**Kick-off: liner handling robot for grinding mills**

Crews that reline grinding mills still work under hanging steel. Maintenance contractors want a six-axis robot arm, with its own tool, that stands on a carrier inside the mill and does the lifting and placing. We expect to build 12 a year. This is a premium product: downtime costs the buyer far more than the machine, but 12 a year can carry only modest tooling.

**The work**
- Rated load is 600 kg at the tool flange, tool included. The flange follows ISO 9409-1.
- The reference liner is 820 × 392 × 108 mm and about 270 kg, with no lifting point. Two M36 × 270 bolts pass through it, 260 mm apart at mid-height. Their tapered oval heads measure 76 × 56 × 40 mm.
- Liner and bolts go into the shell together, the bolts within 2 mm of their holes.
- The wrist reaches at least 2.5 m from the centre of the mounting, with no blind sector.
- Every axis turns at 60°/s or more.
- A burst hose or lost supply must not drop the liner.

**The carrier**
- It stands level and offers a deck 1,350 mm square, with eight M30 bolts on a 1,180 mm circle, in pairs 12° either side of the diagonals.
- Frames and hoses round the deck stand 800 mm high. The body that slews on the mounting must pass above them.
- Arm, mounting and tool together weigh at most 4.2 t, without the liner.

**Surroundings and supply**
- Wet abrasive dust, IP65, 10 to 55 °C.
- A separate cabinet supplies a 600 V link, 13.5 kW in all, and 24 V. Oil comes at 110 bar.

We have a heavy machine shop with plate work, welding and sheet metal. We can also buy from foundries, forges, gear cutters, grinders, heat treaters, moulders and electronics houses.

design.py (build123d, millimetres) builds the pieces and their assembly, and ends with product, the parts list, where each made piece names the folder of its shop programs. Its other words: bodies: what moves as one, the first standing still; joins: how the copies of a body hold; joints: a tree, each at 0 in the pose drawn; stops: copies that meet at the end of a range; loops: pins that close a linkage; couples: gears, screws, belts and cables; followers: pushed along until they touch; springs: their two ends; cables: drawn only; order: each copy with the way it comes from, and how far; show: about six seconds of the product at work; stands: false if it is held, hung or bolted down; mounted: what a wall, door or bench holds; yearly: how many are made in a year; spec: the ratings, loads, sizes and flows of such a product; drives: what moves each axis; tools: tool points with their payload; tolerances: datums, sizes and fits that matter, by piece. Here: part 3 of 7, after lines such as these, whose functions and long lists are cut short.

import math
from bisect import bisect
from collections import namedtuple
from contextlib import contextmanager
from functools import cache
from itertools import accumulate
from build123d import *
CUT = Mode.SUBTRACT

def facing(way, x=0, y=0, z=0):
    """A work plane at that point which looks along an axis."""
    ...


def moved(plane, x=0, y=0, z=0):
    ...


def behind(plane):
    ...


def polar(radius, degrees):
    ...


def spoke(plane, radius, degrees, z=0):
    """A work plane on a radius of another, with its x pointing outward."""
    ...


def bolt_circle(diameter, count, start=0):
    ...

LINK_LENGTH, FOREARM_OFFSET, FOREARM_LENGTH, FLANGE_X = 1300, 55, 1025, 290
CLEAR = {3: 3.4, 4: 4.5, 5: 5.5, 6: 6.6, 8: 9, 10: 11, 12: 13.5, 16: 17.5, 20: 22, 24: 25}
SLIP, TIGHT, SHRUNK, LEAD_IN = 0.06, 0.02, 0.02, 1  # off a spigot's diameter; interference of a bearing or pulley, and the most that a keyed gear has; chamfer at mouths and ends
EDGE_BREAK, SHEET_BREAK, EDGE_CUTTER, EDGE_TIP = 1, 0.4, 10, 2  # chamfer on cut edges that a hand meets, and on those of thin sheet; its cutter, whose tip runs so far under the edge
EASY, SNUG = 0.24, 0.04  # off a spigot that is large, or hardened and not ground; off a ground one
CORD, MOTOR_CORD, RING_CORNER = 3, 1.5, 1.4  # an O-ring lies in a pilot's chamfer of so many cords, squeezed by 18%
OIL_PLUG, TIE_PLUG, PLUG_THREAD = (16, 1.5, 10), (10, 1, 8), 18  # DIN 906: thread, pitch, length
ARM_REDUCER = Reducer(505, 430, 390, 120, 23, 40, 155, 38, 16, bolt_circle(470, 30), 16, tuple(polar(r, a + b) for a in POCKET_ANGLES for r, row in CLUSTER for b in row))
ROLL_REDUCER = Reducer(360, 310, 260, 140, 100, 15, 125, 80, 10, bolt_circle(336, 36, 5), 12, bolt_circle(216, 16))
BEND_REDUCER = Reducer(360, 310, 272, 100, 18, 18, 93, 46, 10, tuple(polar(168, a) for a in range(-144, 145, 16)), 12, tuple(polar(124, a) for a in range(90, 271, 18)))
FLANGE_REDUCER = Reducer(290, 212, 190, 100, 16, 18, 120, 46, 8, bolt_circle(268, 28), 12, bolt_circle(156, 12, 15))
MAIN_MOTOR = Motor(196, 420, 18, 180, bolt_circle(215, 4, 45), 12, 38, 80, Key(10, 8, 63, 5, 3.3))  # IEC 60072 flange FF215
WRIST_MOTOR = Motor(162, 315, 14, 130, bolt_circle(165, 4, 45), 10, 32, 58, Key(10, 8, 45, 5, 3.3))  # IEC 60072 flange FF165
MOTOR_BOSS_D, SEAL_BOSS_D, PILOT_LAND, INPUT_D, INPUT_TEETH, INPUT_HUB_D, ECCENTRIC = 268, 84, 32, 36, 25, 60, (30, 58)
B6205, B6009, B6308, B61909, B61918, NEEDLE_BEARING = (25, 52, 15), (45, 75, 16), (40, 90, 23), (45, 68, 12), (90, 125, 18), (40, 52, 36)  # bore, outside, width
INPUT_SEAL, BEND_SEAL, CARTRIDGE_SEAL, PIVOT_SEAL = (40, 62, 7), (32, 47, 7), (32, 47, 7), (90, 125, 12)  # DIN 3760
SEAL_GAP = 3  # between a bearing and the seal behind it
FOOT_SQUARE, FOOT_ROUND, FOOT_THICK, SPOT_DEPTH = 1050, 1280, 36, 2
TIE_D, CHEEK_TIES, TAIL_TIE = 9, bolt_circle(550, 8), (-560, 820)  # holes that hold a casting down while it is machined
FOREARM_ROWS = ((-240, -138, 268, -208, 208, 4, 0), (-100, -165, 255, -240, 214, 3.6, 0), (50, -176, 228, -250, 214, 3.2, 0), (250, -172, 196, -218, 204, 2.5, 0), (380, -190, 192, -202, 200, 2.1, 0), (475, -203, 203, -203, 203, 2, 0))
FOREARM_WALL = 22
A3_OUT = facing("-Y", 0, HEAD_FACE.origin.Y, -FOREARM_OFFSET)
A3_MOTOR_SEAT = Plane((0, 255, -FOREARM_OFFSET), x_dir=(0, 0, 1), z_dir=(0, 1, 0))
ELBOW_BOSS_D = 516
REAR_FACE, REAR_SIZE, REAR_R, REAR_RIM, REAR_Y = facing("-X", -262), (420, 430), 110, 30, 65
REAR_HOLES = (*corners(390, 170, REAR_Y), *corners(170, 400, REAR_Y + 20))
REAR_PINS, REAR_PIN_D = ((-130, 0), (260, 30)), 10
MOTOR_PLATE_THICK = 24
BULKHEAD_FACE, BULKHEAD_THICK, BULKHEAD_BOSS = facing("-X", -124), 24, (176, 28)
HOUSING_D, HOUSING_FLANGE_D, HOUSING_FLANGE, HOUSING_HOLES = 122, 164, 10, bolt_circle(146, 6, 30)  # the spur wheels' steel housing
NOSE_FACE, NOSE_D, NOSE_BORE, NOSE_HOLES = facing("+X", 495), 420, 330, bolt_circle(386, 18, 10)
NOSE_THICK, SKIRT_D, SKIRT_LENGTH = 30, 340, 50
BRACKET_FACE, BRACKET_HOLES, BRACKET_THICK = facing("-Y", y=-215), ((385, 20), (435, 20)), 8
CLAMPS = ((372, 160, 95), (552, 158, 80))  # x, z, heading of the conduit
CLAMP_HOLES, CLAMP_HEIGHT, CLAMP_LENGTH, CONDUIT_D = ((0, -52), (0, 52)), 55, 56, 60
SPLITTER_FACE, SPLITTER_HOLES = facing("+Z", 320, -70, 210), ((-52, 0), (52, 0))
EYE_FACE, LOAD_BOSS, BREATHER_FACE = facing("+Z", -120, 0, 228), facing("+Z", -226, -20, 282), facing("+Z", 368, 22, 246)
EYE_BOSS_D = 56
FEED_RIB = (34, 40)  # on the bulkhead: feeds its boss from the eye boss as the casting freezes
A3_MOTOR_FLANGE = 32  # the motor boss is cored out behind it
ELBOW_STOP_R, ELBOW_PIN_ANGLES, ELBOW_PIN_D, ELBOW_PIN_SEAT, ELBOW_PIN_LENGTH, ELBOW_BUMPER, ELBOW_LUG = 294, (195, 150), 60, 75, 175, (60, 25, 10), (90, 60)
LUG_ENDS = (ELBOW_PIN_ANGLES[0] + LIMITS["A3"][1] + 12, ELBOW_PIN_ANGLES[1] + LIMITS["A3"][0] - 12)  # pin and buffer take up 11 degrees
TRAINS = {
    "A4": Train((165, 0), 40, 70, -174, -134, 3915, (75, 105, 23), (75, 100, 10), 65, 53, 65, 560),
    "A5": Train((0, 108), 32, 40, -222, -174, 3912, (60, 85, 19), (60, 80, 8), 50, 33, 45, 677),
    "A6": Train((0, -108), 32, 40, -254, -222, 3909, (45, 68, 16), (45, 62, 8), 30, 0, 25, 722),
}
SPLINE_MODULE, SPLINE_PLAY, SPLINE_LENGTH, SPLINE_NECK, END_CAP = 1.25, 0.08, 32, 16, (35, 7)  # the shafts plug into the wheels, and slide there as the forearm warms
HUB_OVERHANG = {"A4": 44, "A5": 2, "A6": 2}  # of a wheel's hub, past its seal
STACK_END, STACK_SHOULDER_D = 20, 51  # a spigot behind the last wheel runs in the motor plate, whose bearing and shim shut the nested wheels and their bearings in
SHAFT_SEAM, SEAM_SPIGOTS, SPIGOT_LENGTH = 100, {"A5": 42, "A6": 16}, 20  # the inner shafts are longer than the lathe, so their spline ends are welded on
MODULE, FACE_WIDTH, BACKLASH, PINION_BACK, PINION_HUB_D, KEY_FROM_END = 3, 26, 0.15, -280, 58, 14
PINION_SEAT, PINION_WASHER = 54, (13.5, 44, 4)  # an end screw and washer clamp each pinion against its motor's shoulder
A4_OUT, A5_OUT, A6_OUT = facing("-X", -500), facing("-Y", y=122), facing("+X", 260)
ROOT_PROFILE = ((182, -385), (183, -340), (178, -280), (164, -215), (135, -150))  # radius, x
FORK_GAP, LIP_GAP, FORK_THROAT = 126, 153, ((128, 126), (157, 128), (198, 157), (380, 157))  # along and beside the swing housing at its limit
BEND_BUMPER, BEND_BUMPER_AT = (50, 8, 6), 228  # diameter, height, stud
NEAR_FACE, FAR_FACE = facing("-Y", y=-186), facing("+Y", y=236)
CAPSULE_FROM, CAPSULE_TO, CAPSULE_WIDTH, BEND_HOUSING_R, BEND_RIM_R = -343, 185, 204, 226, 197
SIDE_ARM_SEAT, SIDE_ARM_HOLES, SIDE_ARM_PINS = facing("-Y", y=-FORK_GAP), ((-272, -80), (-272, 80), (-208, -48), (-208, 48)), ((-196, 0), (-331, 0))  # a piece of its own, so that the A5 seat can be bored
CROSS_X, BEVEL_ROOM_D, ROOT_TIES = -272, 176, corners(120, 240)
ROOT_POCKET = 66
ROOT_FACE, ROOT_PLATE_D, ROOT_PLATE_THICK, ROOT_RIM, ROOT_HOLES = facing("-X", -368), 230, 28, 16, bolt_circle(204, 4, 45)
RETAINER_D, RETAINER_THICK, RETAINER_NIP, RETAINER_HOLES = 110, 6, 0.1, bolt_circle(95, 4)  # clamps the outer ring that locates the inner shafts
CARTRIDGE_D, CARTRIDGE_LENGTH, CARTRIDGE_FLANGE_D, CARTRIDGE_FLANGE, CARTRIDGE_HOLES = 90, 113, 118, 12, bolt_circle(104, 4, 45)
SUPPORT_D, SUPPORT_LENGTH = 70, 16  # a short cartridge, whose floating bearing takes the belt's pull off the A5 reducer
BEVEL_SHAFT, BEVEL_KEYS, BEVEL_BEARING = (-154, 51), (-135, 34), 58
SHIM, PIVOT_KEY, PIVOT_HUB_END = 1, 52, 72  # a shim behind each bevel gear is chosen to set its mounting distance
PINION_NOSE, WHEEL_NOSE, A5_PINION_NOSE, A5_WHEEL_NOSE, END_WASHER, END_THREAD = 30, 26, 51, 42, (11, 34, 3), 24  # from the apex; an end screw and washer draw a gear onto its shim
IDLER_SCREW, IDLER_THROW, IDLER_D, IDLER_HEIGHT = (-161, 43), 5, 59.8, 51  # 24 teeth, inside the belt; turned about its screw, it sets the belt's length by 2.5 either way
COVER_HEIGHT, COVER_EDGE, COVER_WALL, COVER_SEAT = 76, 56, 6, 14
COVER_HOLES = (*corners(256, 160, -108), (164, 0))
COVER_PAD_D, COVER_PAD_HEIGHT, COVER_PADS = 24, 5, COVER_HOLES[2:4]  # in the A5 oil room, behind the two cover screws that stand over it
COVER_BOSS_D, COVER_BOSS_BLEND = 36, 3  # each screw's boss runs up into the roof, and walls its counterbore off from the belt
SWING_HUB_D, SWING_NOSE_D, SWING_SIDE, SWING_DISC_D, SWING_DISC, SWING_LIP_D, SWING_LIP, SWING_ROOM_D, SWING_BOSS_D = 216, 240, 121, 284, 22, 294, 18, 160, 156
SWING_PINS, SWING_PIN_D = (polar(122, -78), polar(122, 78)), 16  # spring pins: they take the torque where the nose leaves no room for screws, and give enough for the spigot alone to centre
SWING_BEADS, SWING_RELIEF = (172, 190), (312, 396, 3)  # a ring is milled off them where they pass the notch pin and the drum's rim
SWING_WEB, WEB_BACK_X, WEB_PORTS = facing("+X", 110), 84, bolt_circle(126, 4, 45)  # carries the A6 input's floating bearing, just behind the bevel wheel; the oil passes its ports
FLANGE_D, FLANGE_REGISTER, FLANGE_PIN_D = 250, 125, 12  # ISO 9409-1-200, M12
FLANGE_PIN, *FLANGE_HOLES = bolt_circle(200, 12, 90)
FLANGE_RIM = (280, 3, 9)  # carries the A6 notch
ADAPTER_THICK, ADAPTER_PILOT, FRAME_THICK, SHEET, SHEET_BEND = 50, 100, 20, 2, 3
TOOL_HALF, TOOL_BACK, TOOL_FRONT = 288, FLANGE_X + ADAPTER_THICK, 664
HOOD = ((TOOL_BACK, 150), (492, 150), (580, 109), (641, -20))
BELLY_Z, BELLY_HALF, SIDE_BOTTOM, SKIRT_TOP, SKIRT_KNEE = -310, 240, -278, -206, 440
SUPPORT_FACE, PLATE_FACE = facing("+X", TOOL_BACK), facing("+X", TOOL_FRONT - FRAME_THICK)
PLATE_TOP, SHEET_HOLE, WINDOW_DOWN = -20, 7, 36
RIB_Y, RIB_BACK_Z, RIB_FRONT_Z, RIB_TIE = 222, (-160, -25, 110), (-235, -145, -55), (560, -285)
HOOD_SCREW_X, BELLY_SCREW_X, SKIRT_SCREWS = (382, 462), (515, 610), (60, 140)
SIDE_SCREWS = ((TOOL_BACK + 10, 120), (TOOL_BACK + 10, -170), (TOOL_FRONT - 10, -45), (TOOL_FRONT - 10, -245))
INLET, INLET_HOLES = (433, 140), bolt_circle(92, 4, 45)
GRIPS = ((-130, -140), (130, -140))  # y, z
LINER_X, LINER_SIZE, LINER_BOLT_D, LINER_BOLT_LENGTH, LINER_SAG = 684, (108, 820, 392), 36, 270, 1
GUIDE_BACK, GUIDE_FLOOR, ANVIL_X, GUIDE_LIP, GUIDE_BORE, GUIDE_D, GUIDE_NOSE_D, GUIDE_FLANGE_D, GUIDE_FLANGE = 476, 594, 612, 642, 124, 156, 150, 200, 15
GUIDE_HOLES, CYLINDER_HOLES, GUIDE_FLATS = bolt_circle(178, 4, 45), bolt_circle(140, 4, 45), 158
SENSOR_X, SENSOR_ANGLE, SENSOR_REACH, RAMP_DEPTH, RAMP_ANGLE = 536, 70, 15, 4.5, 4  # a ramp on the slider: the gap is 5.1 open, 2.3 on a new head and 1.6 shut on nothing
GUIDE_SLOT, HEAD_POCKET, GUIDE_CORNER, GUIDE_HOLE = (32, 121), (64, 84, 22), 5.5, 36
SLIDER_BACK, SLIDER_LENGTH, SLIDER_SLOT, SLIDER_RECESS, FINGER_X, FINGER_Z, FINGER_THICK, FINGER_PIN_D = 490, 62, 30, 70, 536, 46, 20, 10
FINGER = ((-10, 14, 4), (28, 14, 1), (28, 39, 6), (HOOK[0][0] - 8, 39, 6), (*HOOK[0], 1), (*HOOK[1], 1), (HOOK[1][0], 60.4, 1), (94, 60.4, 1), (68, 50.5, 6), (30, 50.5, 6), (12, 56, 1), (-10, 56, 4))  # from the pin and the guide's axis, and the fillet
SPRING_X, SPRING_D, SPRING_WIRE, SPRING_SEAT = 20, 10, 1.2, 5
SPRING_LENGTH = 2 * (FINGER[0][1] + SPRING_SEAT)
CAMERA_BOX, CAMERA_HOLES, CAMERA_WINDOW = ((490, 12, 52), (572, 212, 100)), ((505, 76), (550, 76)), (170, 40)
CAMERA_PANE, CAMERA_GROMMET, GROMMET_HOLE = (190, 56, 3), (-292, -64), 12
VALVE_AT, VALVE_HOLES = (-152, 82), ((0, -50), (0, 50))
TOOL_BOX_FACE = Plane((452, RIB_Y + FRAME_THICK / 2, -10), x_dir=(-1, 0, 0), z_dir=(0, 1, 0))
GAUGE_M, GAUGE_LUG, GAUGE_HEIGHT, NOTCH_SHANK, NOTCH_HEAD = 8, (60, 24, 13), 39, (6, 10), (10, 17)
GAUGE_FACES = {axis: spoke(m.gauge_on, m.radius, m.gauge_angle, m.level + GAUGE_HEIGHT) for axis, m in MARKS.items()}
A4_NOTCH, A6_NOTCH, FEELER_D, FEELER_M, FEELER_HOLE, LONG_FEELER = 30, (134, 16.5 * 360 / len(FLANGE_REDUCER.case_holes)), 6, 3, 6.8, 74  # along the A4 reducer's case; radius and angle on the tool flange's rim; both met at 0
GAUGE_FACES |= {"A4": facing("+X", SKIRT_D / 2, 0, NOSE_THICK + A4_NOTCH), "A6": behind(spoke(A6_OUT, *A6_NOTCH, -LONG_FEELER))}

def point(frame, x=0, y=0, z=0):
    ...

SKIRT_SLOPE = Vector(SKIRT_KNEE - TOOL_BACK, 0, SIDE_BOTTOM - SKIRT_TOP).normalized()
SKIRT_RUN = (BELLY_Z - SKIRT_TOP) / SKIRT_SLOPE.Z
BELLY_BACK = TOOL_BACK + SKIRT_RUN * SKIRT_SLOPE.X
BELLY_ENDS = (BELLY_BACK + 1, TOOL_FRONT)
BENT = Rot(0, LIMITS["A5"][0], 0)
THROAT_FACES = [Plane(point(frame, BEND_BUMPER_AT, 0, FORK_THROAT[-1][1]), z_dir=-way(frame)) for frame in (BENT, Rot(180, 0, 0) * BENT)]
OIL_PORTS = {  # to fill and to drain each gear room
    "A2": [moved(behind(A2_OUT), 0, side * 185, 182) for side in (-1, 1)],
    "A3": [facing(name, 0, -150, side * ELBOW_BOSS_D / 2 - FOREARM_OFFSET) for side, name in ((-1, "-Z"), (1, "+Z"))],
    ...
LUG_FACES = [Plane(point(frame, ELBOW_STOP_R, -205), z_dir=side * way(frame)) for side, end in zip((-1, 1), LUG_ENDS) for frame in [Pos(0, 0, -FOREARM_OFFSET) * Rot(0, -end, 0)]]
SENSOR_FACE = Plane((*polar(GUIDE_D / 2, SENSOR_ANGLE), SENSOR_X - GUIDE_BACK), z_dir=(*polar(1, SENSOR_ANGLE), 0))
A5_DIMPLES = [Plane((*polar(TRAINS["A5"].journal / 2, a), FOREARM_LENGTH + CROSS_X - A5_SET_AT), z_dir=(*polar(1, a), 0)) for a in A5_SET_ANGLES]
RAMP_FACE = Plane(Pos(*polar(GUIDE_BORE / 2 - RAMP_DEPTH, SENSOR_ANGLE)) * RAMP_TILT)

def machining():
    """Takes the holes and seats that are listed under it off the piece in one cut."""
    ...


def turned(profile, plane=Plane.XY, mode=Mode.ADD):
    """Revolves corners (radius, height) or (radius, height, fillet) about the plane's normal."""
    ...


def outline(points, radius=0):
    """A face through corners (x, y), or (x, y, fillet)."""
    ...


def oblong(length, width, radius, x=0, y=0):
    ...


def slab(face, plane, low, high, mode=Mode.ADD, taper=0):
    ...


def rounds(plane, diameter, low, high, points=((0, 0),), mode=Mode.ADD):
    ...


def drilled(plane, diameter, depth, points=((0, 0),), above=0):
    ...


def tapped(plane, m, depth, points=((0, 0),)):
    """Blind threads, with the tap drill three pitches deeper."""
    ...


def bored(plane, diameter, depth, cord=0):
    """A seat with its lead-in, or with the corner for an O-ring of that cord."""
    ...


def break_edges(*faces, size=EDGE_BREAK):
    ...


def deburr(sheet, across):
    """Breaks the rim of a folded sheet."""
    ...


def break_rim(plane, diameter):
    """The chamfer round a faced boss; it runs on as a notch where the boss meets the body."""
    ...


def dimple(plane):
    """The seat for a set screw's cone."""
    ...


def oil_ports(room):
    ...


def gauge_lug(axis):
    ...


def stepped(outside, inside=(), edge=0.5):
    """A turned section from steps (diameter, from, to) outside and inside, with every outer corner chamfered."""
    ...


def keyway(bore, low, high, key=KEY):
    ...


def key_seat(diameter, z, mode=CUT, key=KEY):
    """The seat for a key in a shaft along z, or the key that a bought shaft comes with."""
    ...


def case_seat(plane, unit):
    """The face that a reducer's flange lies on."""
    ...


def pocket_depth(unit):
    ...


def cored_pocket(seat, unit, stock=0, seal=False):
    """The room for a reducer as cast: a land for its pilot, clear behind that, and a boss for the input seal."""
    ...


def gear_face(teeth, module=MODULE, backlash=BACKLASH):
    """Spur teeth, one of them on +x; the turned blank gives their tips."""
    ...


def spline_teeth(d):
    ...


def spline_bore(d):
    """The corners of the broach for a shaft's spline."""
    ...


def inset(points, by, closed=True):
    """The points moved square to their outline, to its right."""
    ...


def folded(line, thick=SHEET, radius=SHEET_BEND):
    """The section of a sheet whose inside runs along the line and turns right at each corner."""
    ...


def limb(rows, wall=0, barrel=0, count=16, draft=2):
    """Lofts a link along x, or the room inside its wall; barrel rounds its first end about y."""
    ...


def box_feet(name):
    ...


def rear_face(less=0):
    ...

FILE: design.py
def forearm_skin(stock=0):
    boss, nose = ELBOW_BOSS_D / 2, NOSE_D / 2
    with BuildPart() as part:
        limb(FOREARM_ROWS)
        slab(rear_face(), REAR_FACE, -36, stock)
        turned([(0, stock), (boss, stock), (boss, -55, 40), (boss - 22, -112, 30), (150, -165), (0, -165)], case_seat(A3_OUT, ARM_REDUCER))
        turned([(0, stock), (MOTOR_BOSS_D / 2, stock), (MOTOR_BOSS_D / 2, -20), (156, -95), (0, -95)], A3_MOTOR_SEAT)
        turned([(0, stock), (nose, stock), (nose, -40), (nose - 20, -62), (0, -62)], NOSE_FACE)
        slab(oblong(100, 50, 14, (BRACKET_HOLES[0][0] + BRACKET_HOLES[1][0]) / 2, BRACKET_HOLES[0][1]), BRACKET_FACE, -40, 0)
        slab(oblong(134, 50, 14), SPLITTER_FACE, -36, 0)
        rounds(EYE_FACE, EYE_BOSS_D, -30, stock)
        turned([(0, 0), (22, 0, 8), (33, -90), (0, -90)], LOAD_BOSS)
        turned([(0, 0), (15, 0), (18, -56), (0, -56)], BREATHER_FACE)
        for side, end in zip((1, -1), LUG_ENDS):
            lug = spoke(case_seat(A3_OUT, ARM_REDUCER), ELBOW_STOP_R, end)
            slab(oblong(*ELBOW_LUG, 6, -12, side * ELBOW_LUG[1] / 2), lug, -110, -2)
            slab(oblong(ELBOW_BUMPER[0] + 2, ELBOW_LUG[1], 6, 2, side * ELBOW_LUG[1] / 2), lug, -2, 14)
        for face in OIL_PORTS["A3"]:
            rounds(face, 34, -30, 0)
    return part.part


@cache
def forearm_room(stock=0):
    seat = case_seat(A3_OUT, ARM_REDUCER)
    with BuildPart() as part:
        limb(FOREARM_ROWS, FOREARM_WALL)
        slab(oblong(900, 900, 0), REAR_FACE, -30, 0, CUT)
        slab(oblong(900, 900, 0), NOSE_FACE, -42, 0, CUT)
        slab(rear_face(REAR_RIM), REAR_FACE, -40, 10)
        rounds(NOSE_FACE, NOSE_BORE - 10, -50, 10)
        rounds(seat, ELBOW_BOSS_D - 40, -pocket_depth(ARM_REDUCER) - 15, 0, mode=CUT)
        rounds(A3_MOTOR_SEAT, 262, -A3_MOTOR_FLANGE, 0, mode=CUT)
        relief = MOTOR_BOSS_D / 2 - FOREARM_WALL
        turned([(0, -A3_MOTOR_FLANGE), (relief + 2, -A3_MOTOR_FLANGE, 8), (relief + 18, -90), (0, -90)], A3_MOTOR_SEAT)
        rounds(EYE_FACE, EYE_BOSS_D, -52, 0, mode=CUT)
        slab(oblong(900, 900, 0), BULKHEAD_FACE, -BULKHEAD_THICK, -4, CUT)
        rounds(BULKHEAD_FACE, BULKHEAD_BOSS[0], -BULKHEAD_BOSS[1], stock, mode=CUT)
        slab(oblong(*FEED_RIB, 6, BULKHEAD_FACE.origin.X + 5 + FEED_RIB[0] / 2, 0), Plane.XY, HOUSING_D / 2 + 4, EYE_FACE.origin.Z, CUT)
        rounds(BULKHEAD_FACE, HOUSING_D - 10, -34, 10)
        rounds(A3_MOTOR_SEAT, MAIN_MOTOR.pilot - 10, -90, 10)
    return part.part


def forearm_casting(stock=0):
    with BuildPart() as part:
        add(forearm_skin(stock))
        add(forearm_room(stock), mode=CUT)
        cored_pocket(case_seat(A3_OUT, ARM_REDUCER), ARM_REDUCER, stock, True)
    return part.part


def make_forearm():
    seat = case_seat(A3_OUT, ARM_REDUCER)
    with BuildPart() as part:
        add(forearm_casting())
        break_edges(part.faces().filter_by(Plane.YZ).sort_by(Axis.X)[0])
        with machining():
            for face, d in ((seat, ELBOW_BOSS_D), (A3_MOTOR_SEAT, MOTOR_BOSS_D), (NOSE_FACE, NOSE_D), (EYE_FACE, EYE_BOSS_D)):
                break_rim(face, d)
            bored(seat, ARM_REDUCER.body, PILOT_LAND, CORD)
            tapped(seat, ARM_REDUCER.case_m, 44, ARM_REDUCER.case_holes)
            floor = seat.offset(-pocket_depth(ARM_REDUCER))
            bored(floor, *INPUT_SEAL[1:])
            drilled(floor, INPUT_D + 10, 20)
            drilled(A3_MOTOR_SEAT, MOTOR_BOSS_D + 6, 0, above=6)
            bored(A3_MOTOR_SEAT, MAIN_MOTOR.pilot, 6)
            drilled(A3_MOTOR_SEAT, MAIN_MOTOR.m, A3_MOTOR_FLANGE + 8, MAIN_MOTOR.holes)
            oil_ports("A3")
            bored(BULKHEAD_FACE, HOUSING_D, BULKHEAD_BOSS[1] + 1)
            tapped(BULKHEAD_FACE, 6, 17, HOUSING_HOLES)
            tapped(REAR_FACE, 10, 22, REAR_HOLES)
            drilled(REAR_FACE, REAR_PIN_D, 18, REAR_PINS)
            bored(NOSE_FACE, NOSE_BORE, 8)
            tapped(NOSE_FACE, 12, 33, NOSE_HOLES)
            tapped(BRACKET_FACE, 10, 20, BRACKET_HOLES)
            tapped(SPLITTER_FACE, 8, 16, SPLITTER_HOLES)
            tapped(EYE_FACE, 20, 34)
            drilled(BREATHER_FACE, 12, 14)
            drilled(BREATHER_FACE, 10.5, 74)
            for face in LUG_FACES:
                tapped(face, ELBOW_BUMPER[2], 23)
    return part.part


def make_motor_plate():
    with BuildPart() as part:
        slab(rear_face(), Plane.XY, 0, MOTOR_PLATE_THICK)
        break_edges(*part.faces().filter_by(Plane.XY))
        top = Plane.XY.offset(MOTOR_PLATE_THICK)
        for train in TRAINS.values():
            seat = moved(top, train.motor[0], -train.motor[1])
            bored(seat, WRIST_MOTOR.pilot, MOTOR_PLATE_THICK, MOTOR_CORD)
            drilled(seat, WRIST_MOTOR.m, MOTOR_PLATE_THICK, WRIST_MOTOR.holes)
        drilled(top, CLEAR[10], MOTOR_PLATE_THICK, REAR_HOLES)
        drilled(top, 18, 12, REAR_HOLES)
        drilled(top, REAR_PIN_D, MOTOR_PLATE_THICK, REAR_PINS)
        bored(facing("-Z"), B61909[1], B61909[2] + SHIM)
        drilled(facing("-Z"), B61909[1] - 10, B61909[2] + SHIM + 2)
        oil_ports("spur gears")
    return part.part


def bracket_face():
    (x0, z0, _), (x1, z1, _) = CLAMPS
    return outline([(BRACKET_HOLES[0][0] - 25, -5), (BRACKET_HOLES[1][0] + 25, -5), (x1 + 72, z1 - 35), (x1 + 72, z1 + 30), (x0 - 72, z0 + 28), (x0 - 72, z0 - 30)], 14)


def make_clamp_bracket():
    with BuildPart() as part:
        slab(bracket_face(), Plane.XY, 0, BRACKET_THICK)
        break_edges(*part.faces().filter_by(Plane.XY), size=SHEET_BREAK)
        top = Plane.XY.offset(BRACKET_THICK)
        drilled(top, CLEAR[10], BRACKET_THICK, BRACKET_HOLES)
        for x, z, heading in CLAMPS:
            drilled(moved(top, x, z).rotated((0, 0, heading)), 8, BRACKET_THICK, CLAMP_HOLES)
    return part.part


def pinion_section(axis):
    t = TRAINS[axis]
    back, front = t.back - 2 - PINION_BACK, t.back + FACE_WIDTH + 2 - PINION_BACK
    counterbore = [(PINION_WASHER[1] + 2, PINION_SEAT, front)] * (front > PINION_SEAT)
    return stepped([(PINION_HUB_D, 0, back), (MODULE * (t.pinion + 2), back, front)], [(WRIST_MOTOR.shaft, 0, PINION_SEAT), *counterbore])


def seat_steps(axis):
    """The seats of a wheel's bearing and, in front of it, its seal."""
    (_, outside, width), (_, rim, thick) = TRAINS[axis].bearing, TRAINS[axis].seal
    return [(outside - TIGHT, 0, width), (rim, width, width + SEAL_GAP + thick)]


def hub_end(axis):
    return TRAINS[axis].front + seat_steps(axis)[-1][2] + HUB_OVERHANG[axis]


def wheel_seats(axis):
    """Each wheel carries the next one inside it; the last is shut by a cap."""
    return {"A4": seat_steps("A5"), "A5": seat_steps("A6"), "A6": [(END_CAP[0], -STACK_END, END_CAP[1] - STACK_END)]}[axis]


def wheel_spigot(axis):
    shoulder = B61909[2] - STACK_END
    return [(B61909[0], -STACK_END, shoulder), (STACK_SHOULDER_D, shoulder, 0)] if axis == "A6" else []


def wheel_section(axis):
    t, seats = TRAINS[axis], wheel_seats(axis)
    hub, shoulder, length = t.bearing[0], t.front - t.back, hub_end(axis) - t.back
    outside = [*wheel_spigot(axis), (MODULE * (t.wheel + 2), 0, FACE_WIDTH), (hub + 25, FACE_WIDTH, shoulder - 2), (hub + 6, shoulder - 2, shoulder), (hub, shoulder, length)]
    return stepped(outside, [*seats, (t.d + 2, seats[-1][2], length - SPLINE_LENGTH), (t.d - 4 * SPLINE_MODULE, length - SPLINE_LENGTH, length)], 0.8)


def gear_housing_section():
    seats = seat_steps("A4")
    floor = seats[-1][2]
    return stepped([(HOUSING_FLANGE_D, 0, HOUSING_FLANGE), (HOUSING_D - SNUG, HOUSING_FLANGE, floor + 3)], [*seats, (90, floor, floor + 3)], LEAD_IN)


def make_gear_housing():
    with BuildPart() as part:
        turned(gear_housing_section())
        drilled(Plane.XY.offset(HOUSING_FLANGE), CLEAR[6], HOUSING_FLANGE, HOUSING_HOLES)
    return part.part


def pinion(axis):
    section = pinion_section(axis)
    length = max(z for _, z in section)
    with BuildPart() as part:
        turned(section)
        keyway(WRIST_MOTOR.shaft, 0, length, WRIST_MOTOR.key)
        slab(gear_face(TRAINS[axis].pinion), Plane.XY, -1, length + 1, Mode.INTERSECT)
    return part.part


def wheel(axis):
    t = TRAINS[axis]
    length = hub_end(axis) - t.back
    with BuildPart() as part:
        turned(wheel_section(axis))
        if axis == "A4":
            rounds(Plane.XY, 14, 0, FACE_WIDTH, HOUSING_HOLES, CUT)  # the housing's screws go in through these
        slab(outline(spline_bore(t.d)), Plane.XY, 0, length, CUT)
        slab(gear_face(t.wheel), Plane.XY, -STACK_END - 1, length + 1, Mode.INTERSECT)
    return part.part


def shaft_start(axis):
    return hub_end(axis) - SPLINE_LENGTH


def shaft_steps(axis):
    """The two inner shafts stand with a shoulder on their bearings in the wrist; the outer one bottoms in its reducer's input."""
    t, crossing = TRAINS[axis], FOREARM_LENGTH + CROSS_X
    shoulder = {"A5": FOREARM_LENGTH + ROOT_FACE.origin.X - 6 - B6009[2], "A6": crossing - BEVEL_BEARING - B6205[2]}.get(axis)
    return [(SEAM_SPIGOTS[axis] - SLIP, SHAFT_SEAM - SPIGOT_LENGTH, SHAFT_SEAM), (t.d, SHAFT_SEAM, shoulder), (t.journal, shoulder, t.end)] if shoulder else [(t.d, shaft_start(axis), t.end)]


def shaft_section(axis):
    t, steps = TRAINS[axis], shaft_steps(axis)
    return stepped(steps, [(t.bore, steps[0][1], t.end)], LEAD_IN)


def spline_end_section(axis):
    t, start, floor = TRAINS[axis], shaft_start(axis), SHAFT_SEAM - SPIGOT_LENGTH - 2
    return stepped([(t.d, start, SHAFT_SEAM)], [(t.bore, start, floor), (SEAM_SPIGOTS[axis], floor, SHAFT_SEAM)] if t.bore else (), LEAD_IN)


def shaft_neck(axis):
    """The hob runs out here."""
    return TRAINS[axis].d - 6, hub_end(axis), hub_end(axis) + SPLINE_NECK


def spline(axis):
    d, (neck, low, high) = TRAINS[axis].d, shaft_neck(axis)
    teeth = gear_face(spline_teeth(d), SPLINE_MODULE, SPLINE_PLAY / 2)
    ring(neck, d + 2, low, high, mode=CUT)
    slab(Face(Wire.make_circle(d), [teeth.outer_wire()]), Plane.XY, shaft_start(axis), low + 1, CUT)


def drive_shaft(axis):
    t = TRAINS[axis]
    with BuildPart() as part:
        turned(shaft_section(axis))
        key_seat(t.journal, t.end - KEY_FROM_END)
        if axis == "A4":
            spline(axis)
        elif axis == "A5":
            for face in A5_DIMPLES:
                dimple(face)
        else:
            tapped(Plane.XY.offset(t.end), 10, END_THREAD)
    return part.part


def spline_end(axis):
    with BuildPart() as part:
        turned(spline_end_section(axis))
        spline(axis)
        if not TRAINS[axis].bore:
            drilled(Plane.XY.offset(SHAFT_SEAM), SEAM_SPIGOTS[axis], SPIGOT_LENGTH + 2)
    return part.part


def make_a4_pinion():
    return pinion("A4")


def make_a5_pinion():
    return pinion("A5")


def make_a6_pinion():
    return pinion("A6")


def make_a4_wheel():
    return wheel("A4")


def make_a5_wheel():
    return wheel("A5")


def make_a6_wheel():
    return wheel("A6")


def make_a4_shaft():
    return drive_shaft("A4")


def make_a5_shaft():
    return drive_shaft("A5")


def make_a6_shaft():
    return drive_shaft("A6")


def make_a5_spline_end():
    return spline_end("A5")


def make_a6_spline_end():
    return spline_end("A6")


def nose_flange_section():
    top = NOSE_THICK + SKIRT_LENGTH
    return stepped([(NOSE_BORE - EASY, -6, 0), (NOSE_D - 10, 0, NOSE_THICK), (SKIRT_D, NOSE_THICK, top)], [(100, -6, NOSE_THICK - 5), (ROLL_REDUCER.pilot, NOSE_THICK - 5, NOSE_THICK), (ROLL_REDUCER.body + 4, NOSE_THICK, top)], LEAD_IN)


def make_nose_flange():
    with BuildPart() as part:
        turned(nose_flange_section())
        top = Plane.XY.offset(NOSE_THICK)
        drilled(top, CLEAR[12], NOSE_THICK, NOSE_HOLES)
        drilled(top, CLEAR[ROLL_REDUCER.out_m], NOSE_THICK + 6, ROLL_REDUCER.out_holes)
        drilled(GAUGE_FACES["A4"], GAUGE_M, GAUGE_LUG[2] + 1)
    return part.part


# ================================================================ wrist
def capsule(less=0):
    return oblong(CAPSULE_TO - CAPSULE_FROM - 2 * less, CAPSULE_WIDTH - 2 * less, CAPSULE_WIDTH / 2 - less, (CAPSULE_FROM + CAPSULE_TO) / 2)

def bend_housing_face(less=0):
    """The far cheek's outline: the A5 reducer's drum, running out toward the root."""
    big, small, apart = BEND_HOUSING_R - less, CAPSULE_WIDTH / 2 + 4 - less, -CAPSULE_FROM - CAPSULE_WIDTH / 2
    angle = 90 + math.degrees(math.asin((big - small) / apart))
    (x0, z0), (x1, z1) = polar(big, angle), polar(small, angle)
    with BuildSketch(mode=Mode.PRIVATE) as sketch:
        with BuildLine():
            ThreePointArc((x0, -z0), (big, 0), (x0, z0))
            Line((x0, z0), (x1 - apart, z1))
            ThreePointArc((x1 - apart, z1), (-small - apart, 0), (x1 - apart, -z1))
            Line((x1 - apart, -z1), (x0, -z0))
        make_face()
    return sketch.face()


@cache
def fork_room():
    """What the swing housing sweeps between the cheeks; its lip runs round the rim of the drum."""
    half = [(p.X, p.Z) for along, beside in FORK_THROAT for p in [point(BENT, along, 0, beside)]]
    half.append((BEND_HOUSING_R + 30, half[-1][1]))
    with BuildPart() as part:
        slab(outline(half + [(x, -z) for x, z in half[::-1]], 12), facing("-Y"), -LIP_GAP, FORK_GAP + 20)
        rounds(facing("+Y"), 2 * BEND_RIM_R, FORK_GAP, LIP_GAP, mode=CUT)
    return part.part


@cache
def root_pockets():
    with BuildPart() as part:
        turned([(ROOT_PLATE_D / 2 + 1, 8), (150, 8), (148, -ROOT_POCKET, 8), (ROOT_PLATE_D / 2 + 3, -ROOT_POCKET, 8)], ROOT_FACE)
        slab(oblong(190, 400, 0), ROOT_FACE, -70, 10, Mode.INTERSECT)
    return part.part


def wrist_casting(stock=0):
    root, seat = case_seat(A4_OUT, ROLL_REDUCER), case_seat(A5_OUT, BEND_REDUCER)
    (r0, x0), (r1, x1) = ROOT_PROFILE[0], ROOT_PROFILE[-1]
    with BuildPart() as part:
        slab(bend_housing_face(), FAR_FACE, 40 - FAR_FACE.origin.Y, -4)
        fillet(part.faces().sort_by(Axis.Y)[-1].edges(), 55)
        with BuildSketch():
            with BuildLine():
                Spline(*[(x, r) for r, x in ROOT_PROFILE])
                Polyline((x1, r1), (x1, 0), (x0 - stock, 0), *[(x0 - stock, r0)] * bool(stock), (x0, r0))
            make_face()
        revolve(axis=Axis.X)
        slab(capsule(), FAR_FACE, -40, stock)
        add(fork_room(), mode=CUT)
        slab(capsule(-3), SIDE_ARM_SEAT, stock, 80, CUT)
        # cored rooms
        drilled(root, ROLL_REDUCER.body - 8, ROOT_FACE.origin.X - x0 - stock, above=10)
        r, deep = BEVEL_ROOM_D / 2, CROSS_X - ROOT_FACE.origin.X
        turned([(0, 10), (r, 10), (r, -deep - r + 6, r - 12), (0, -deep - r + 6)], ROOT_FACE, CUT)
        rounds(facing("+Y", CROSS_X), CARTRIDGE_D - 8, -200, 250, mode=CUT)
        drilled(seat.offset(stock), BEND_REDUCER.flange + 10, 0, above=94 - stock)
        cored_pocket(seat, BEND_REDUCER)
        rounds(seat.offset(-pocket_depth(BEND_REDUCER) - 1), COVER_PAD_D, -1, COVER_PAD_HEIGHT, COVER_PADS)
        slab(oblong(40, 130, 18, CROSS_X + 80), FAR_FACE, -54, 10, CUT)
        slab(oblong(126, 166, 60, CROSS_X + 12), FAR_FACE, -98, -38, CUT)
        add(root_pockets(), mode=CUT)
    return part.part


def make_wrist_body():
    root, seat = case_seat(A4_OUT, ROLL_REDUCER), case_seat(A5_OUT, BEND_REDUCER)
    with BuildPart() as part:
        add(wrist_casting())
        with machining():
            bored(root, ROLL_REDUCER.body, ROOT_FACE.origin.X - root.origin.X)
            tapped(root, ROLL_REDUCER.case_m, 24, ROLL_REDUCER.case_holes)
            bored(ROOT_FACE, BEVEL_ROOM_D + 8, 7)
            tapped(ROOT_FACE, 8, 18, ROOT_HOLES)
            drilled(ROOT_FACE, TIE_D, 126, ROOT_TIES)
            drilled(ROOT_FACE, TIE_PLUG[0], ROOT_POCKET + 12, ROOT_TIES)
            oil_ports("bevel gears")
            oil_ports("A5")
            bored(seat, BEND_REDUCER.body, PILOT_LAND, CORD)
            tapped(seat, BEND_REDUCER.case_m, 26, BEND_REDUCER.case_holes)
            bored(FAR_FACE, SUPPORT_D, 30)
            tapped(FAR_FACE, 6, 10, CARTRIDGE_HOLES)
            for face in (FAR_FACE, SIDE_ARM_SEAT):
                bored(moved(face, CROSS_X), CARTRIDGE_D, abs(face.origin.Y) - (120 if face is FAR_FACE else 70))
            tapped(moved(FAR_FACE, CROSS_X), 6, 16, CARTRIDGE_HOLES)
            tapped(FAR_FACE, 6, 12.5, COVER_HOLES)
            tapped(FAR_FACE, 10, 18, [IDLER_SCREW])
            tapped(SIDE_ARM_SEAT, 12, 26, SIDE_ARM_HOLES)
            drilled(SIDE_ARM_SEAT, REAR_PIN_D, 18, SIDE_ARM_PINS)
            for face in THROAT_FACES:
                tapped(face, BEND_BUMPER[2], 14)
    return part.part


def make_side_arm():
    thick = -NEAR_FACE.origin.Y - FORK_GAP
    with BuildPart() as part:
        slab(capsule(), Plane.XY, 0, thick)
        top = Plane.XY.offset(thick)
        for x in (0, CROSS_X):
            bored(moved(top, x), CARTRIDGE_D, thick)
            tapped(moved(top, x), 6, 16, CARTRIDGE_HOLES)
        tapped(top, 6, 14, COVER_HOLES)
        tapped(top, 10, 18, [IDLER_SCREW])
        drilled(top, CLEAR[12], thick, SIDE_ARM_HOLES)
        drilled(top, 20, 22, SIDE_ARM_HOLES)
        drilled(top, REAR_PIN_D, thick, SIDE_ARM_PINS)
    return part.part


def belt_cover_skin(stock=0):
    with BuildPart() as part:
        slab(capsule(-stock * math.tan(math.radians(3))), Plane.XY, -stock, COVER_HEIGHT, taper=3)
        fillet(part.faces().sort_by(Axis.Z)[-1].edges(), COVER_EDGE)
    return part.part


def belt_cover_casting(stock=0):
    lean = math.tan(math.radians(3))
    with BuildPart() as room:
        slab(capsule(COVER_WALL - 6 * lean), Plane.XY, -6, COVER_HEIGHT - COVER_WALL, taper=3)
        fillet(room.faces().sort_by(Axis.Z)[-1].edges(), COVER_EDGE - COVER_WALL)
        with Locations(*[(x, y, COVER_HEIGHT / 2 - 6) for x, y in COVER_HOLES]):
            Cone(COVER_BOSS_D / 2, COVER_BOSS_D / 2 - COVER_HEIGHT * lean, COVER_HEIGHT, mode=CUT)
        fillet(room.edges(Select.NEW).filter_by_position(Axis.Z, 0, COVER_HEIGHT), COVER_BOSS_BLEND)
    with BuildPart() as part:
        add(belt_cover_skin(stock))
        add(room.part, mode=CUT)
    return part.part


def make_belt_cover():
    with BuildPart() as part:
        add(belt_cover_casting())
        seat = Plane.XY.offset(COVER_SEAT)
        drilled(seat, 14, 0, COVER_HOLES, above=COVER_HEIGHT)
        drilled(seat, CLEAR[6], COVER_SEAT, COVER_HOLES)
    return part.part


def root_plate_section():
    return stepped([(BEVEL_ROOM_D + 8 - SLIP, -5, 0), (ROOT_PLATE_D, 0, ROOT_RIM), (120, ROOT_RIM, ROOT_PLATE_THICK)], [(RETAINER_D + 2, -5, 6 + RETAINER_NIP), (B6009[1] - TIGHT, 6 + RETAINER_NIP, 6 + B6009[2]), (B6009[1] - 8, 6 + B6009[2], ROOT_PLATE_THICK)], LEAD_IN)


def make_root_plate():
    with BuildPart() as part:
        turned(root_plate_section())
        drilled(Plane.XY.offset(ROOT_RIM), CLEAR[8], ROOT_RIM, ROOT_HOLES)
        tapped(facing("-Z", z=6 + RETAINER_NIP), 5, 12, RETAINER_HOLES)
    return part.part


def make_bearing_retainer():
    with BuildPart() as part:
        ring(B6009[1] - 7, RETAINER_D, 0, RETAINER_THICK)
        drilled(Plane.XY.offset(RETAINER_THICK), CLEAR[5], RETAINER_THICK, RETAINER_HOLES)
    return part.part


def pulley_support_section():
    low, floor, seat = -SUPPORT_LENGTH, BEND_SEAL[2] - SUPPORT_LENGTH, CARTRIDGE_FLANGE - B6205[2] - 2
    return stepped([(SUPPORT_D - SNUG, low, 0), (CARTRIDGE_FLANGE_D, 0, CARTRIDGE_FLANGE)], [(BEND_SEAL[1], low, floor), (42, floor, seat), (B6205[1], seat, CARTRIDGE_FLANGE)], LEAD_IN)


def make_pulley_support():
    with BuildPart() as part:
        turned(pulley_support_section())
        drilled(Plane.XY.offset(CARTRIDGE_FLANGE), CLEAR[6], CARTRIDGE_FLANGE, CARTRIDGE_HOLES)
    return part.part


def cartridge_section():
    _, outside, width = B6205
    low, high = -CARTRIDGE_LENGTH, CARTRIDGE_FLANGE
    floor = low + width + SEAL_GAP + CARTRIDGE_SEAL[2]
    inside = [(outside - TIGHT, low, low + width), (CARTRIDGE_SEAL[1], low + width, floor), (42, floor, high - width - 2), (outside - 6, high - width - 2, high - width), (outside - TIGHT, high - width, high)]
    return stepped([(CARTRIDGE_D - SNUG, low, 0), (CARTRIDGE_FLANGE_D, 0, high)], inside, LEAD_IN)


def make_cartridge():
    with BuildPart() as part:
        turned(cartridge_section())
        drilled(Plane.XY.offset(CARTRIDGE_FLANGE), CLEAR[6], CARTRIDGE_FLANGE, CARTRIDGE_HOLES)
    return part.part


def bevel_shaft_section():
    bore, _, width = B6205
    low, high = width - CARTRIDGE_LENGTH, CARTRIDGE_FLANGE - width
    return stepped([(bore, BEVEL_SHAFT[0], low), (CARTRIDGE_SEAL[0], low, high), (bore, high, BEVEL_SHAFT[1])], edge=0.8)


def make_bevel_shaft():
    with BuildPart() as part:
        turned(bevel_shaft_section())
        for z in BEVEL_KEYS:
            key_seat(B6205[0], z)
        tapped(Plane.XY.offset(BEVEL_SHAFT[1]), 10, 20)
        tapped(facing("-Z", z=BEVEL_SHAFT[0]), 10, END_THREAD)
    return part.part


def swing_skin(stock=0):
    seat = case_seat(A6_OUT, FLANGE_REDUCER)
    front, nose, lip = seat.origin.X, SWING_NOSE_D / 2, SWING_LIP_D / 2
    across = A5_OUT.origin.Y + SWING_SIDE
    with BuildPart() as part:
        turned([(0, -stock), (SWING_DISC_D / 2, -stock), (SWING_DISC_D / 2, SWING_DISC, 4), (SWING_HUB_D / 2, SWING_DISC + 1, 4), (SWING_HUB_D / 2, across - 7, 24), (SWING_BOSS_D / 2, across - 6), (SWING_BOSS_D / 2, across + stock), (0, across + stock)], A5_OUT)
        turned([(0, stock), (lip, stock), (lip, -SWING_LIP, 4), (nose, -SWING_LIP - 4, 8), (nose, 125 - front, 100), (nose - 22, 20 - front), (0, 20 - front)], seat)
        for x in SWING_BEADS:
            turned([(nose - 2, x - 7), (nose + 2, x - 2), (nose + 2, x + 2), (nose - 2, x + 7)], facing("+X"))
        slab(oblong(40, 18, 9, -11), GAUGE_FACES["A6"], -26, 0)
        gauge_lug("A5")
    return part.part


def swing_casting(stock=0):
    seat = case_seat(A6_OUT, FLANGE_REDUCER)
    front, room = seat.origin.X, SWING_ROOM_D / 2
    with BuildPart() as part:
        add(swing_skin(stock))
        cored_pocket(seat, FLANGE_REDUCER)
        drilled(seat, SWING_ROOM_D, front)
        turned([(0, 24), (room + 3, 24, 24), (room + 3, 206, 24), (0, 206)], A5_OUT, CUT)
        drilled(facing("-Y", y=-SWING_SIDE), B61918[1] - 12, 110, above=10)
        ring(B6308[1] - 8, SWING_ROOM_D + 10, WEB_BACK_X - SWING_WEB.origin.X, 0, SWING_WEB)
        drilled(SWING_WEB, 20, SWING_WEB.origin.X - WEB_BACK_X, WEB_PORTS)
    return part.part


def make_swing_housing():
    seat = case_seat(A6_OUT, FLANGE_REDUCER)
    with BuildPart() as part:
        add(swing_casting())
        with machining():
            bored(seat, FLANGE_REDUCER.body, PILOT_LAND, CORD)
            drilled(seat, FLANGE_REDUCER.case_m, SWING_LIP + 6, FLANGE_REDUCER.case_holes)
            bored(behind(A5_OUT), BEND_REDUCER.pilot, 5)
            bored(SWING_WEB, B6308[1], SWING_WEB.origin.X - WEB_BACK_X)
            ring(*SWING_RELIEF[:2], -2, SWING_RELIEF[2], A5_OUT, CUT)
            spots = A5_OUT.offset(SWING_DISC - SPOT_DEPTH)
            drilled(spots, 23, 0, BEND_REDUCER.out_holes, above=4)
            drilled(spots, CLEAR[BEND_REDUCER.out_m], SWING_DISC, BEND_REDUCER.out_holes)
            bored(facing("-Y", y=-SWING_SIDE), B61918[1] - TIGHT, PIVOT_SEAL[2] + B61918[2])
            rounds(A5_OUT, SWING_PIN_D, 0, SWING_DISC + 3, SWING_PINS, CUT)
            drilled(GAUGE_FACES["A5"], GAUGE_M, GAUGE_LUG[2])
            drilled(GAUGE_FACES["A6"], GAUGE_M, 14)
            drilled(GAUGE_FACES["A6"], FEELER_HOLE, LONG_FEELER)
            oil_ports("A6")
    return part.part


def tool_flange_section():
    thick = FLANGE_X - A6_OUT.origin.X
    return stepped([(FLANGE_REDUCER.carrier, 0, FLANGE_RIM[1]), FLANGE_RIM, (FLANGE_D, FLANGE_RIM[2], thick)], [(FLANGE_REDUCER.pilot, 0, 5), (60, 5, thick - 8), (FLANGE_REGISTER, thick - 8, thick)], LEAD_IN)


def make_tool_flange():
    thick = FLANGE_X - A6_OUT.origin.X
    with BuildPart() as part:
        turned(tool_flange_section())
        top = Plane.XY.offset(thick)
        drilled(top, CLEAR[12], thick, FLANGE_REDUCER.out_holes)
        drilled(top, 20, 14, FLANGE_REDUCER.out_holes)
        drilled(top, 12, thick, FLANGE_HOLES)
        drilled(top, FLANGE_PIN_D, 16, [FLANGE_PIN])
        bored(behind(spoke(Plane.XY, *A6_NOTCH, FLANGE_RIM[1])), 2, FLANGE_RIM[2])  # the feeler's point centres in its countersink
    return part.part


# ================================================================ liner tool
def tool_adapter_section():
    return stepped([(FLANGE_REGISTER - SLIP, -6, 0), (FLANGE_D, 0, ADAPTER_THICK), (ADAPTER_PILOT - SLIP, ADAPTER_THICK, ADAPTER_THICK + 8)], [(FLANGE_REGISTER - 20, -6, ADAPTER_THICK - 10), (ADAPTER_PILOT - 20, ADAPTER_THICK - 10, ADAPTER_THICK + 8)], LEAD_IN)


def make_tool_adapter():
    with BuildPart() as part:
        turned(tool_adapter_section())
        top = Plane.XY.offset(ADAPTER_THICK)
        drilled(top, CLEAR[12], ADAPTER_THICK, FLANGE_HOLES)
        drilled(top, FLANGE_PIN_D, ADAPTER_THICK, [FLANGE_PIN])
    return part.part


def rib_holes(heights):
    return tuple((side * RIB_Y, z) for side in (-1, 1) for z in heights)


def edge_threads(face):
    """Where the side panels' screws go into both ends of a frame plate."""
    return [facing(name, side * TOOL_HALF, z, FRAME_THICK / 2) for x, z in SIDE_SCREWS if 0 < x - face.origin.X < FRAME_THICK for side, name in ((-1, "-X"), (1, "+X"))]


def support_plate_face():
    low, high = SKIRT_TOP, HOOD[0][1]
    return oblong(2 * TOOL_HALF, high - low, 4, 0, (low + high) / 2)


def make_support_plate():
    with BuildPart() as part:
        slab(support_plate_face(), Plane.XY, 0, FRAME_THICK)
        break_edges(*part.faces().filter_by(Plane.XY))
        top = Plane.XY.offset(FRAME_THICK)
        drilled(top, ADAPTER_PILOT, FRAME_THICK)
        drilled(top, CLEAR[12], FRAME_THICK, FLANGE_HOLES)
        drilled(top, FLANGE_PIN_D, FRAME_THICK, [FLANGE_PIN])
        drilled(top, CLEAR[10], FRAME_THICK, rib_holes(RIB_BACK_Z))
        drilled(moved(top, *VALVE_AT), 8, FRAME_THICK, VALVE_HOLES)
        for end in edge_threads(SUPPORT_FACE):
            tapped(end, 6, 14)
    return part.part


def guide_plate_face():
    half = [(BELLY_HALF, BELLY_Z + 1), (TOOL_HALF, SIDE_BOTTOM + 2), (TOOL_HALF, PLATE_TOP)]
    return outline(half + [(-y, z) for y, z in half[::-1]], 4)


def make_guide_plate():
    with BuildPart() as part:
        slab(guide_plate_face(), Plane.XY, 0, FRAME_THICK)
        break_edges(*part.faces().filter_by(Plane.XY))
        top = Plane.XY.offset(FRAME_THICK)
        drilled(top, GUIDE_NOSE_D, FRAME_THICK, GRIPS)
        for grip in GRIPS:
            drilled(moved(top, *grip), 10, FRAME_THICK, GUIDE_HOLES)
        drilled(top, CLEAR[10], FRAME_THICK, rib_holes(RIB_FRONT_Z))
        drilled(top, 18, 8, rib_holes(RIB_FRONT_Z))
        for end in edge_threads(PLATE_FACE):
            tapped(end, 6, 14)
    return part.part


def rib_window_face():
    back, front = TOOL_BACK + FRAME_THICK + 45, TOOL_FRONT - FRAME_THICK - 45
    return outline([(back, -180), (BELLY_BACK + 10, BELLY_Z + 50), (front, BELLY_Z + 50), (front, -52), (back, -52)], 20)


def rib_bolt_holes():
    x, _, z = TOOL_BOX_FACE.origin
    return (*CAMERA_HOLES, RIB_TIE, *[(x + u, z + v) for u, v in box_feet("Tool")])


def rib_threads():
    """Face, size and depth of each thread round the rib's rim."""
    middle = FRAME_THICK / 2
    plates = [facing("-X", TOOL_BACK + FRAME_THICK, z, middle) for z in RIB_BACK_Z] + [facing("+X", TOOL_FRONT - FRAME_THICK, z, middle) for z in RIB_FRONT_Z]
    sheets = [facing("+Y", x, HOOD[0][1], middle) for x in HOOD_SCREW_X] + [facing("-Y", x, BELLY_Z, middle) for x in BELLY_SCREW_X]
    sheets += [Plane((TOOL_BACK + run * SKIRT_SLOPE.X, SKIRT_TOP + run * SKIRT_SLOPE.Z, middle), z_dir=(SKIRT_SLOPE.Z, -SKIRT_SLOPE.X, 0)) for run in SKIRT_SCREWS]
    return [(face, 10, 24) for face in plates] + [(face, 6, 14) for face in sheets]


def make_tool_rib():
    back, front = TOOL_BACK + FRAME_THICK, TOOL_FRONT - FRAME_THICK
    with BuildPart() as part:
        slab(outline([(back, SKIRT_TOP + FRAME_THICK * SKIRT_SLOPE.Z / SKIRT_SLOPE.X), (BELLY_BACK, BELLY_Z), (front, BELLY_Z), (front, PLATE_TOP - 12), (HOOD[2][0] - 10, HOOD[2][1] - 6), (HOOD[1][0] - 10, HOOD[1][1]), (back, HOOD[0][1])]), Plane.XY, 0, FRAME_THICK)
        slab(rib_window_face(), Plane.XY, 0, FRAME_THICK, CUT)
        for face, m, depth in rib_threads():
            tapped(face, m, depth)
        drilled(Plane.XY.offset(FRAME_THICK), CLEAR[6], FRAME_THICK, rib_bolt_holes())
    return part.part


def camera_facet():
    (x0, z0), (x1, z1) = HOOD[2:]
    down = Vector(x1 - x0, 0, z1 - z0).normalized()
    return Plane(Vector(x0, (CAMERA_BOX[0][1] + CAMERA_BOX[1][1]) / 2, z0) + down * WINDOW_DOWN, x_dir=(0, 1, 0), z_dir=(-down.Z, 0, down.X))


def make_tool_hood():
    with BuildPart() as part:
        slab(folded(HOOD), facing("-Y"), -TOOL_HALF, TOOL_HALF)
        deburr(part, Axis.Y)
        top = facing("+Z", *INLET, HOOD[0][1] + SHEET)
        drilled(top, CONDUIT_D + 2, SHEET)
        drilled(top, CLEAR[6], SHEET, INLET_HOLES)
        drilled(facing("+Z", z=top.origin.Z), SHEET_HOLE, SHEET, [(x, y) for y, x in rib_holes(HOOD_SCREW_X)])
        slab(oblong(*CAMERA_WINDOW, 8), camera_facet(), -1, SHEET + 1, CUT)
        rounds(camera_facet(), GROMMET_HOLE, -1, SHEET + 1, [CAMERA_GROMMET], CUT)
    return part.part


def belly_line():
    return [(TOOL_HALF - 2, SIDE_BOTTOM), (BELLY_HALF, BELLY_Z), (-BELLY_HALF, BELLY_Z), (2 - TOOL_HALF, SIDE_BOTTOM)]


def make_tool_belly():
    with BuildPart() as part:
        slab(folded(belly_line()), facing("+X"), *BELLY_ENDS)
        deburr(part, Axis.X)
        drilled(facing("+Z", z=BELLY_Z), SHEET_HOLE, SHEET, [(x, y) for y, x in rib_holes(BELLY_SCREW_X)])
    return part.part


def skirt_face():
    knee = (SKIRT_KNEE - TOOL_BACK) / SKIRT_SLOPE.X
    half = [(0, TOOL_HALF), (knee, TOOL_HALF), (SKIRT_RUN, BELLY_HALF)]
    return outline([(x, -y) for x, y in half] + half[::-1], 2)


def make_tool_skirt():
    with BuildPart() as part:
        slab(skirt_face(), Plane.XY, 0, SHEET)
        break_edges(*part.faces().filter_by(Plane.XY), size=SHEET_BREAK)
        drilled(Plane.XY.offset(SHEET), SHEET_HOLE, SHEET, [(x, y) for y, x in rib_holes(SKIRT_SCREWS)])
    return part.part


def side_corners():
    top = inset(HOOD, -SHEET, False)
    return [(TOOL_BACK, SKIRT_TOP - SHEET), (SKIRT_KNEE, SIDE_BOTTOM - SHEET), (TOOL_FRONT, SIDE_BOTTOM - SHEET), (TOOL_FRONT, top[-1][1]), *top[::-1]]


def make_tool_side():
    with BuildPart() as part:
        slab(outline(side_corners(), 4), Plane.XY, 0, SHEET)
        chamfer(part.edges().filter_by(Plane.XY), SHEET_BREAK)
        drilled(Plane.XY.offset(SHEET), SHEET_HOLE, SHEET, SIDE_SCREWS)
    return part.part


def guide_section():
    """Along z from the guide's back."""
    flange, nose = PLATE_FACE.origin.X - GUIDE_BACK, LINER_X - GUIDE_BACK
    return stepped([(GUIDE_D, 0, flange - GUIDE_FLANGE), (GUIDE_FLANGE_D, flange - GUIDE_FLANGE, flange), (GUIDE_NOSE_D - EASY, flange, nose)], [(GUIDE_BORE, 0, GUIDE_FLOOR - GUIDE_BACK), (GUIDE_HOLE, GUIDE_FLOOR - GUIDE_BACK, nose)], LEAD_IN)


def guide_flange_face():
    with BuildSketch(mode=Mode.PRIVATE) as sketch:
        Circle(GUIDE_FLANGE_D / 2 + 1)
        Rectangle(GUIDE_FLATS, 2 * GUIDE_FLANGE_D, mode=Mode.INTERSECT)
    return sketch.face()


def make_finger_guide():
    """The ends of its slot hold the fingers shut; the floor of its pocket is the anvil."""
    floor, anvil, lip, nose = (x - GUIDE_BACK for x in (GUIDE_FLOOR, ANVIL_X, GUIDE_LIP, LINER_X))
    with BuildPart() as part:
        turned(guide_section())
        slab(guide_flange_face(), Plane.XY, 0, nose, Mode.INTERSECT)
        slab(oblong(*GUIDE_SLOT, GUIDE_CORNER), Plane.XY, floor - 1, nose, CUT)
        slab(oblong(*HEAD_POCKET), Plane.XY, anvil, nose, CUT)
        slab(oblong(HEAD_POCKET[0] + 2, GUIDE_FLANGE_D + 2, 0), Plane.XY, lip, nose, CUT)
        drilled(Plane.XY.offset(PLATE_FACE.origin.X - GUIDE_BACK), CLEAR[10], GUIDE_FLANGE, GUIDE_HOLES)
        tapped(facing("-Z"), 8, 20, CYLINDER_HOLES)
        drilled(SENSOR_FACE, 12, 22)  # M12 x 1
    return part.part


def slider_section():
    return stepped([(GUIDE_BORE - 0.1, 0, SLIDER_LENGTH)], edge=LEAD_IN)


def make_slider():
    pin = FINGER_X - SLIDER_BACK
    with BuildPart() as part:
        turned(slider_section())
        slab(oblong(FINGER_THICK + 0.2, GUIDE_BORE, 0), Plane.XY, SLIDER_LENGTH - SLIDER_SLOT, SLIDER_LENGTH, CUT)
        drilled(Plane.XY.offset(SLIDER_LENGTH), SLIDER_RECESS, SLIDER_SLOT)
        slab(oblong(3 * SLIDER_LENGTH, GUIDE_BORE, 0), RAMP_FACE, 0, 2 * RAMP_DEPTH, CUT)
        rounds(Plane.XY, 16, 0, SLIDER_LENGTH, mode=CUT)
        rounds(facing("+X"), FINGER_PIN_D, -GUIDE_BORE, GUIDE_BORE, [(-FINGER_Z, pin), (FINGER_Z, pin)], CUT)
    return part.part


def make_finger():
    with BuildPart() as part:
        slab(outline(FINGER), Plane.XY, -FINGER_THICK / 2, FINGER_THICK / 2)
        drilled(Plane.XY.offset(FINGER_THICK / 2), FINGER_PIN_D + SLIP, FINGER_THICK, [(0, FINGER_Z)])
        drilled(facing("-Y", SPRING_X, FINGER[0][1]), SPRING_D + 1, SPRING_SEAT)
    return part.part


def make_finger_spring():
    with BuildPart() as part:
        turned(stepped([(SPRING_D, 0, SPRING_LENGTH)], [(SPRING_D - 2 * SPRING_WIRE, 0, SPRING_LENGTH)], 0))
    return part.part


# ================================================================ bought parts
def ring(bore, outside, low, high, plane=Plane.XY, mode=Mode.ADD):
    turned([(bore / 2, low), (outside / 2, low), (outside / 2, high), (bore / 2, high)], plane, mode)


def hexagon(across, low, high, mode=Mode.ADD):
    slab(outline(bolt_circle(across / math.cos(math.pi / 6), 6)), Plane.XY, low, high, mode)
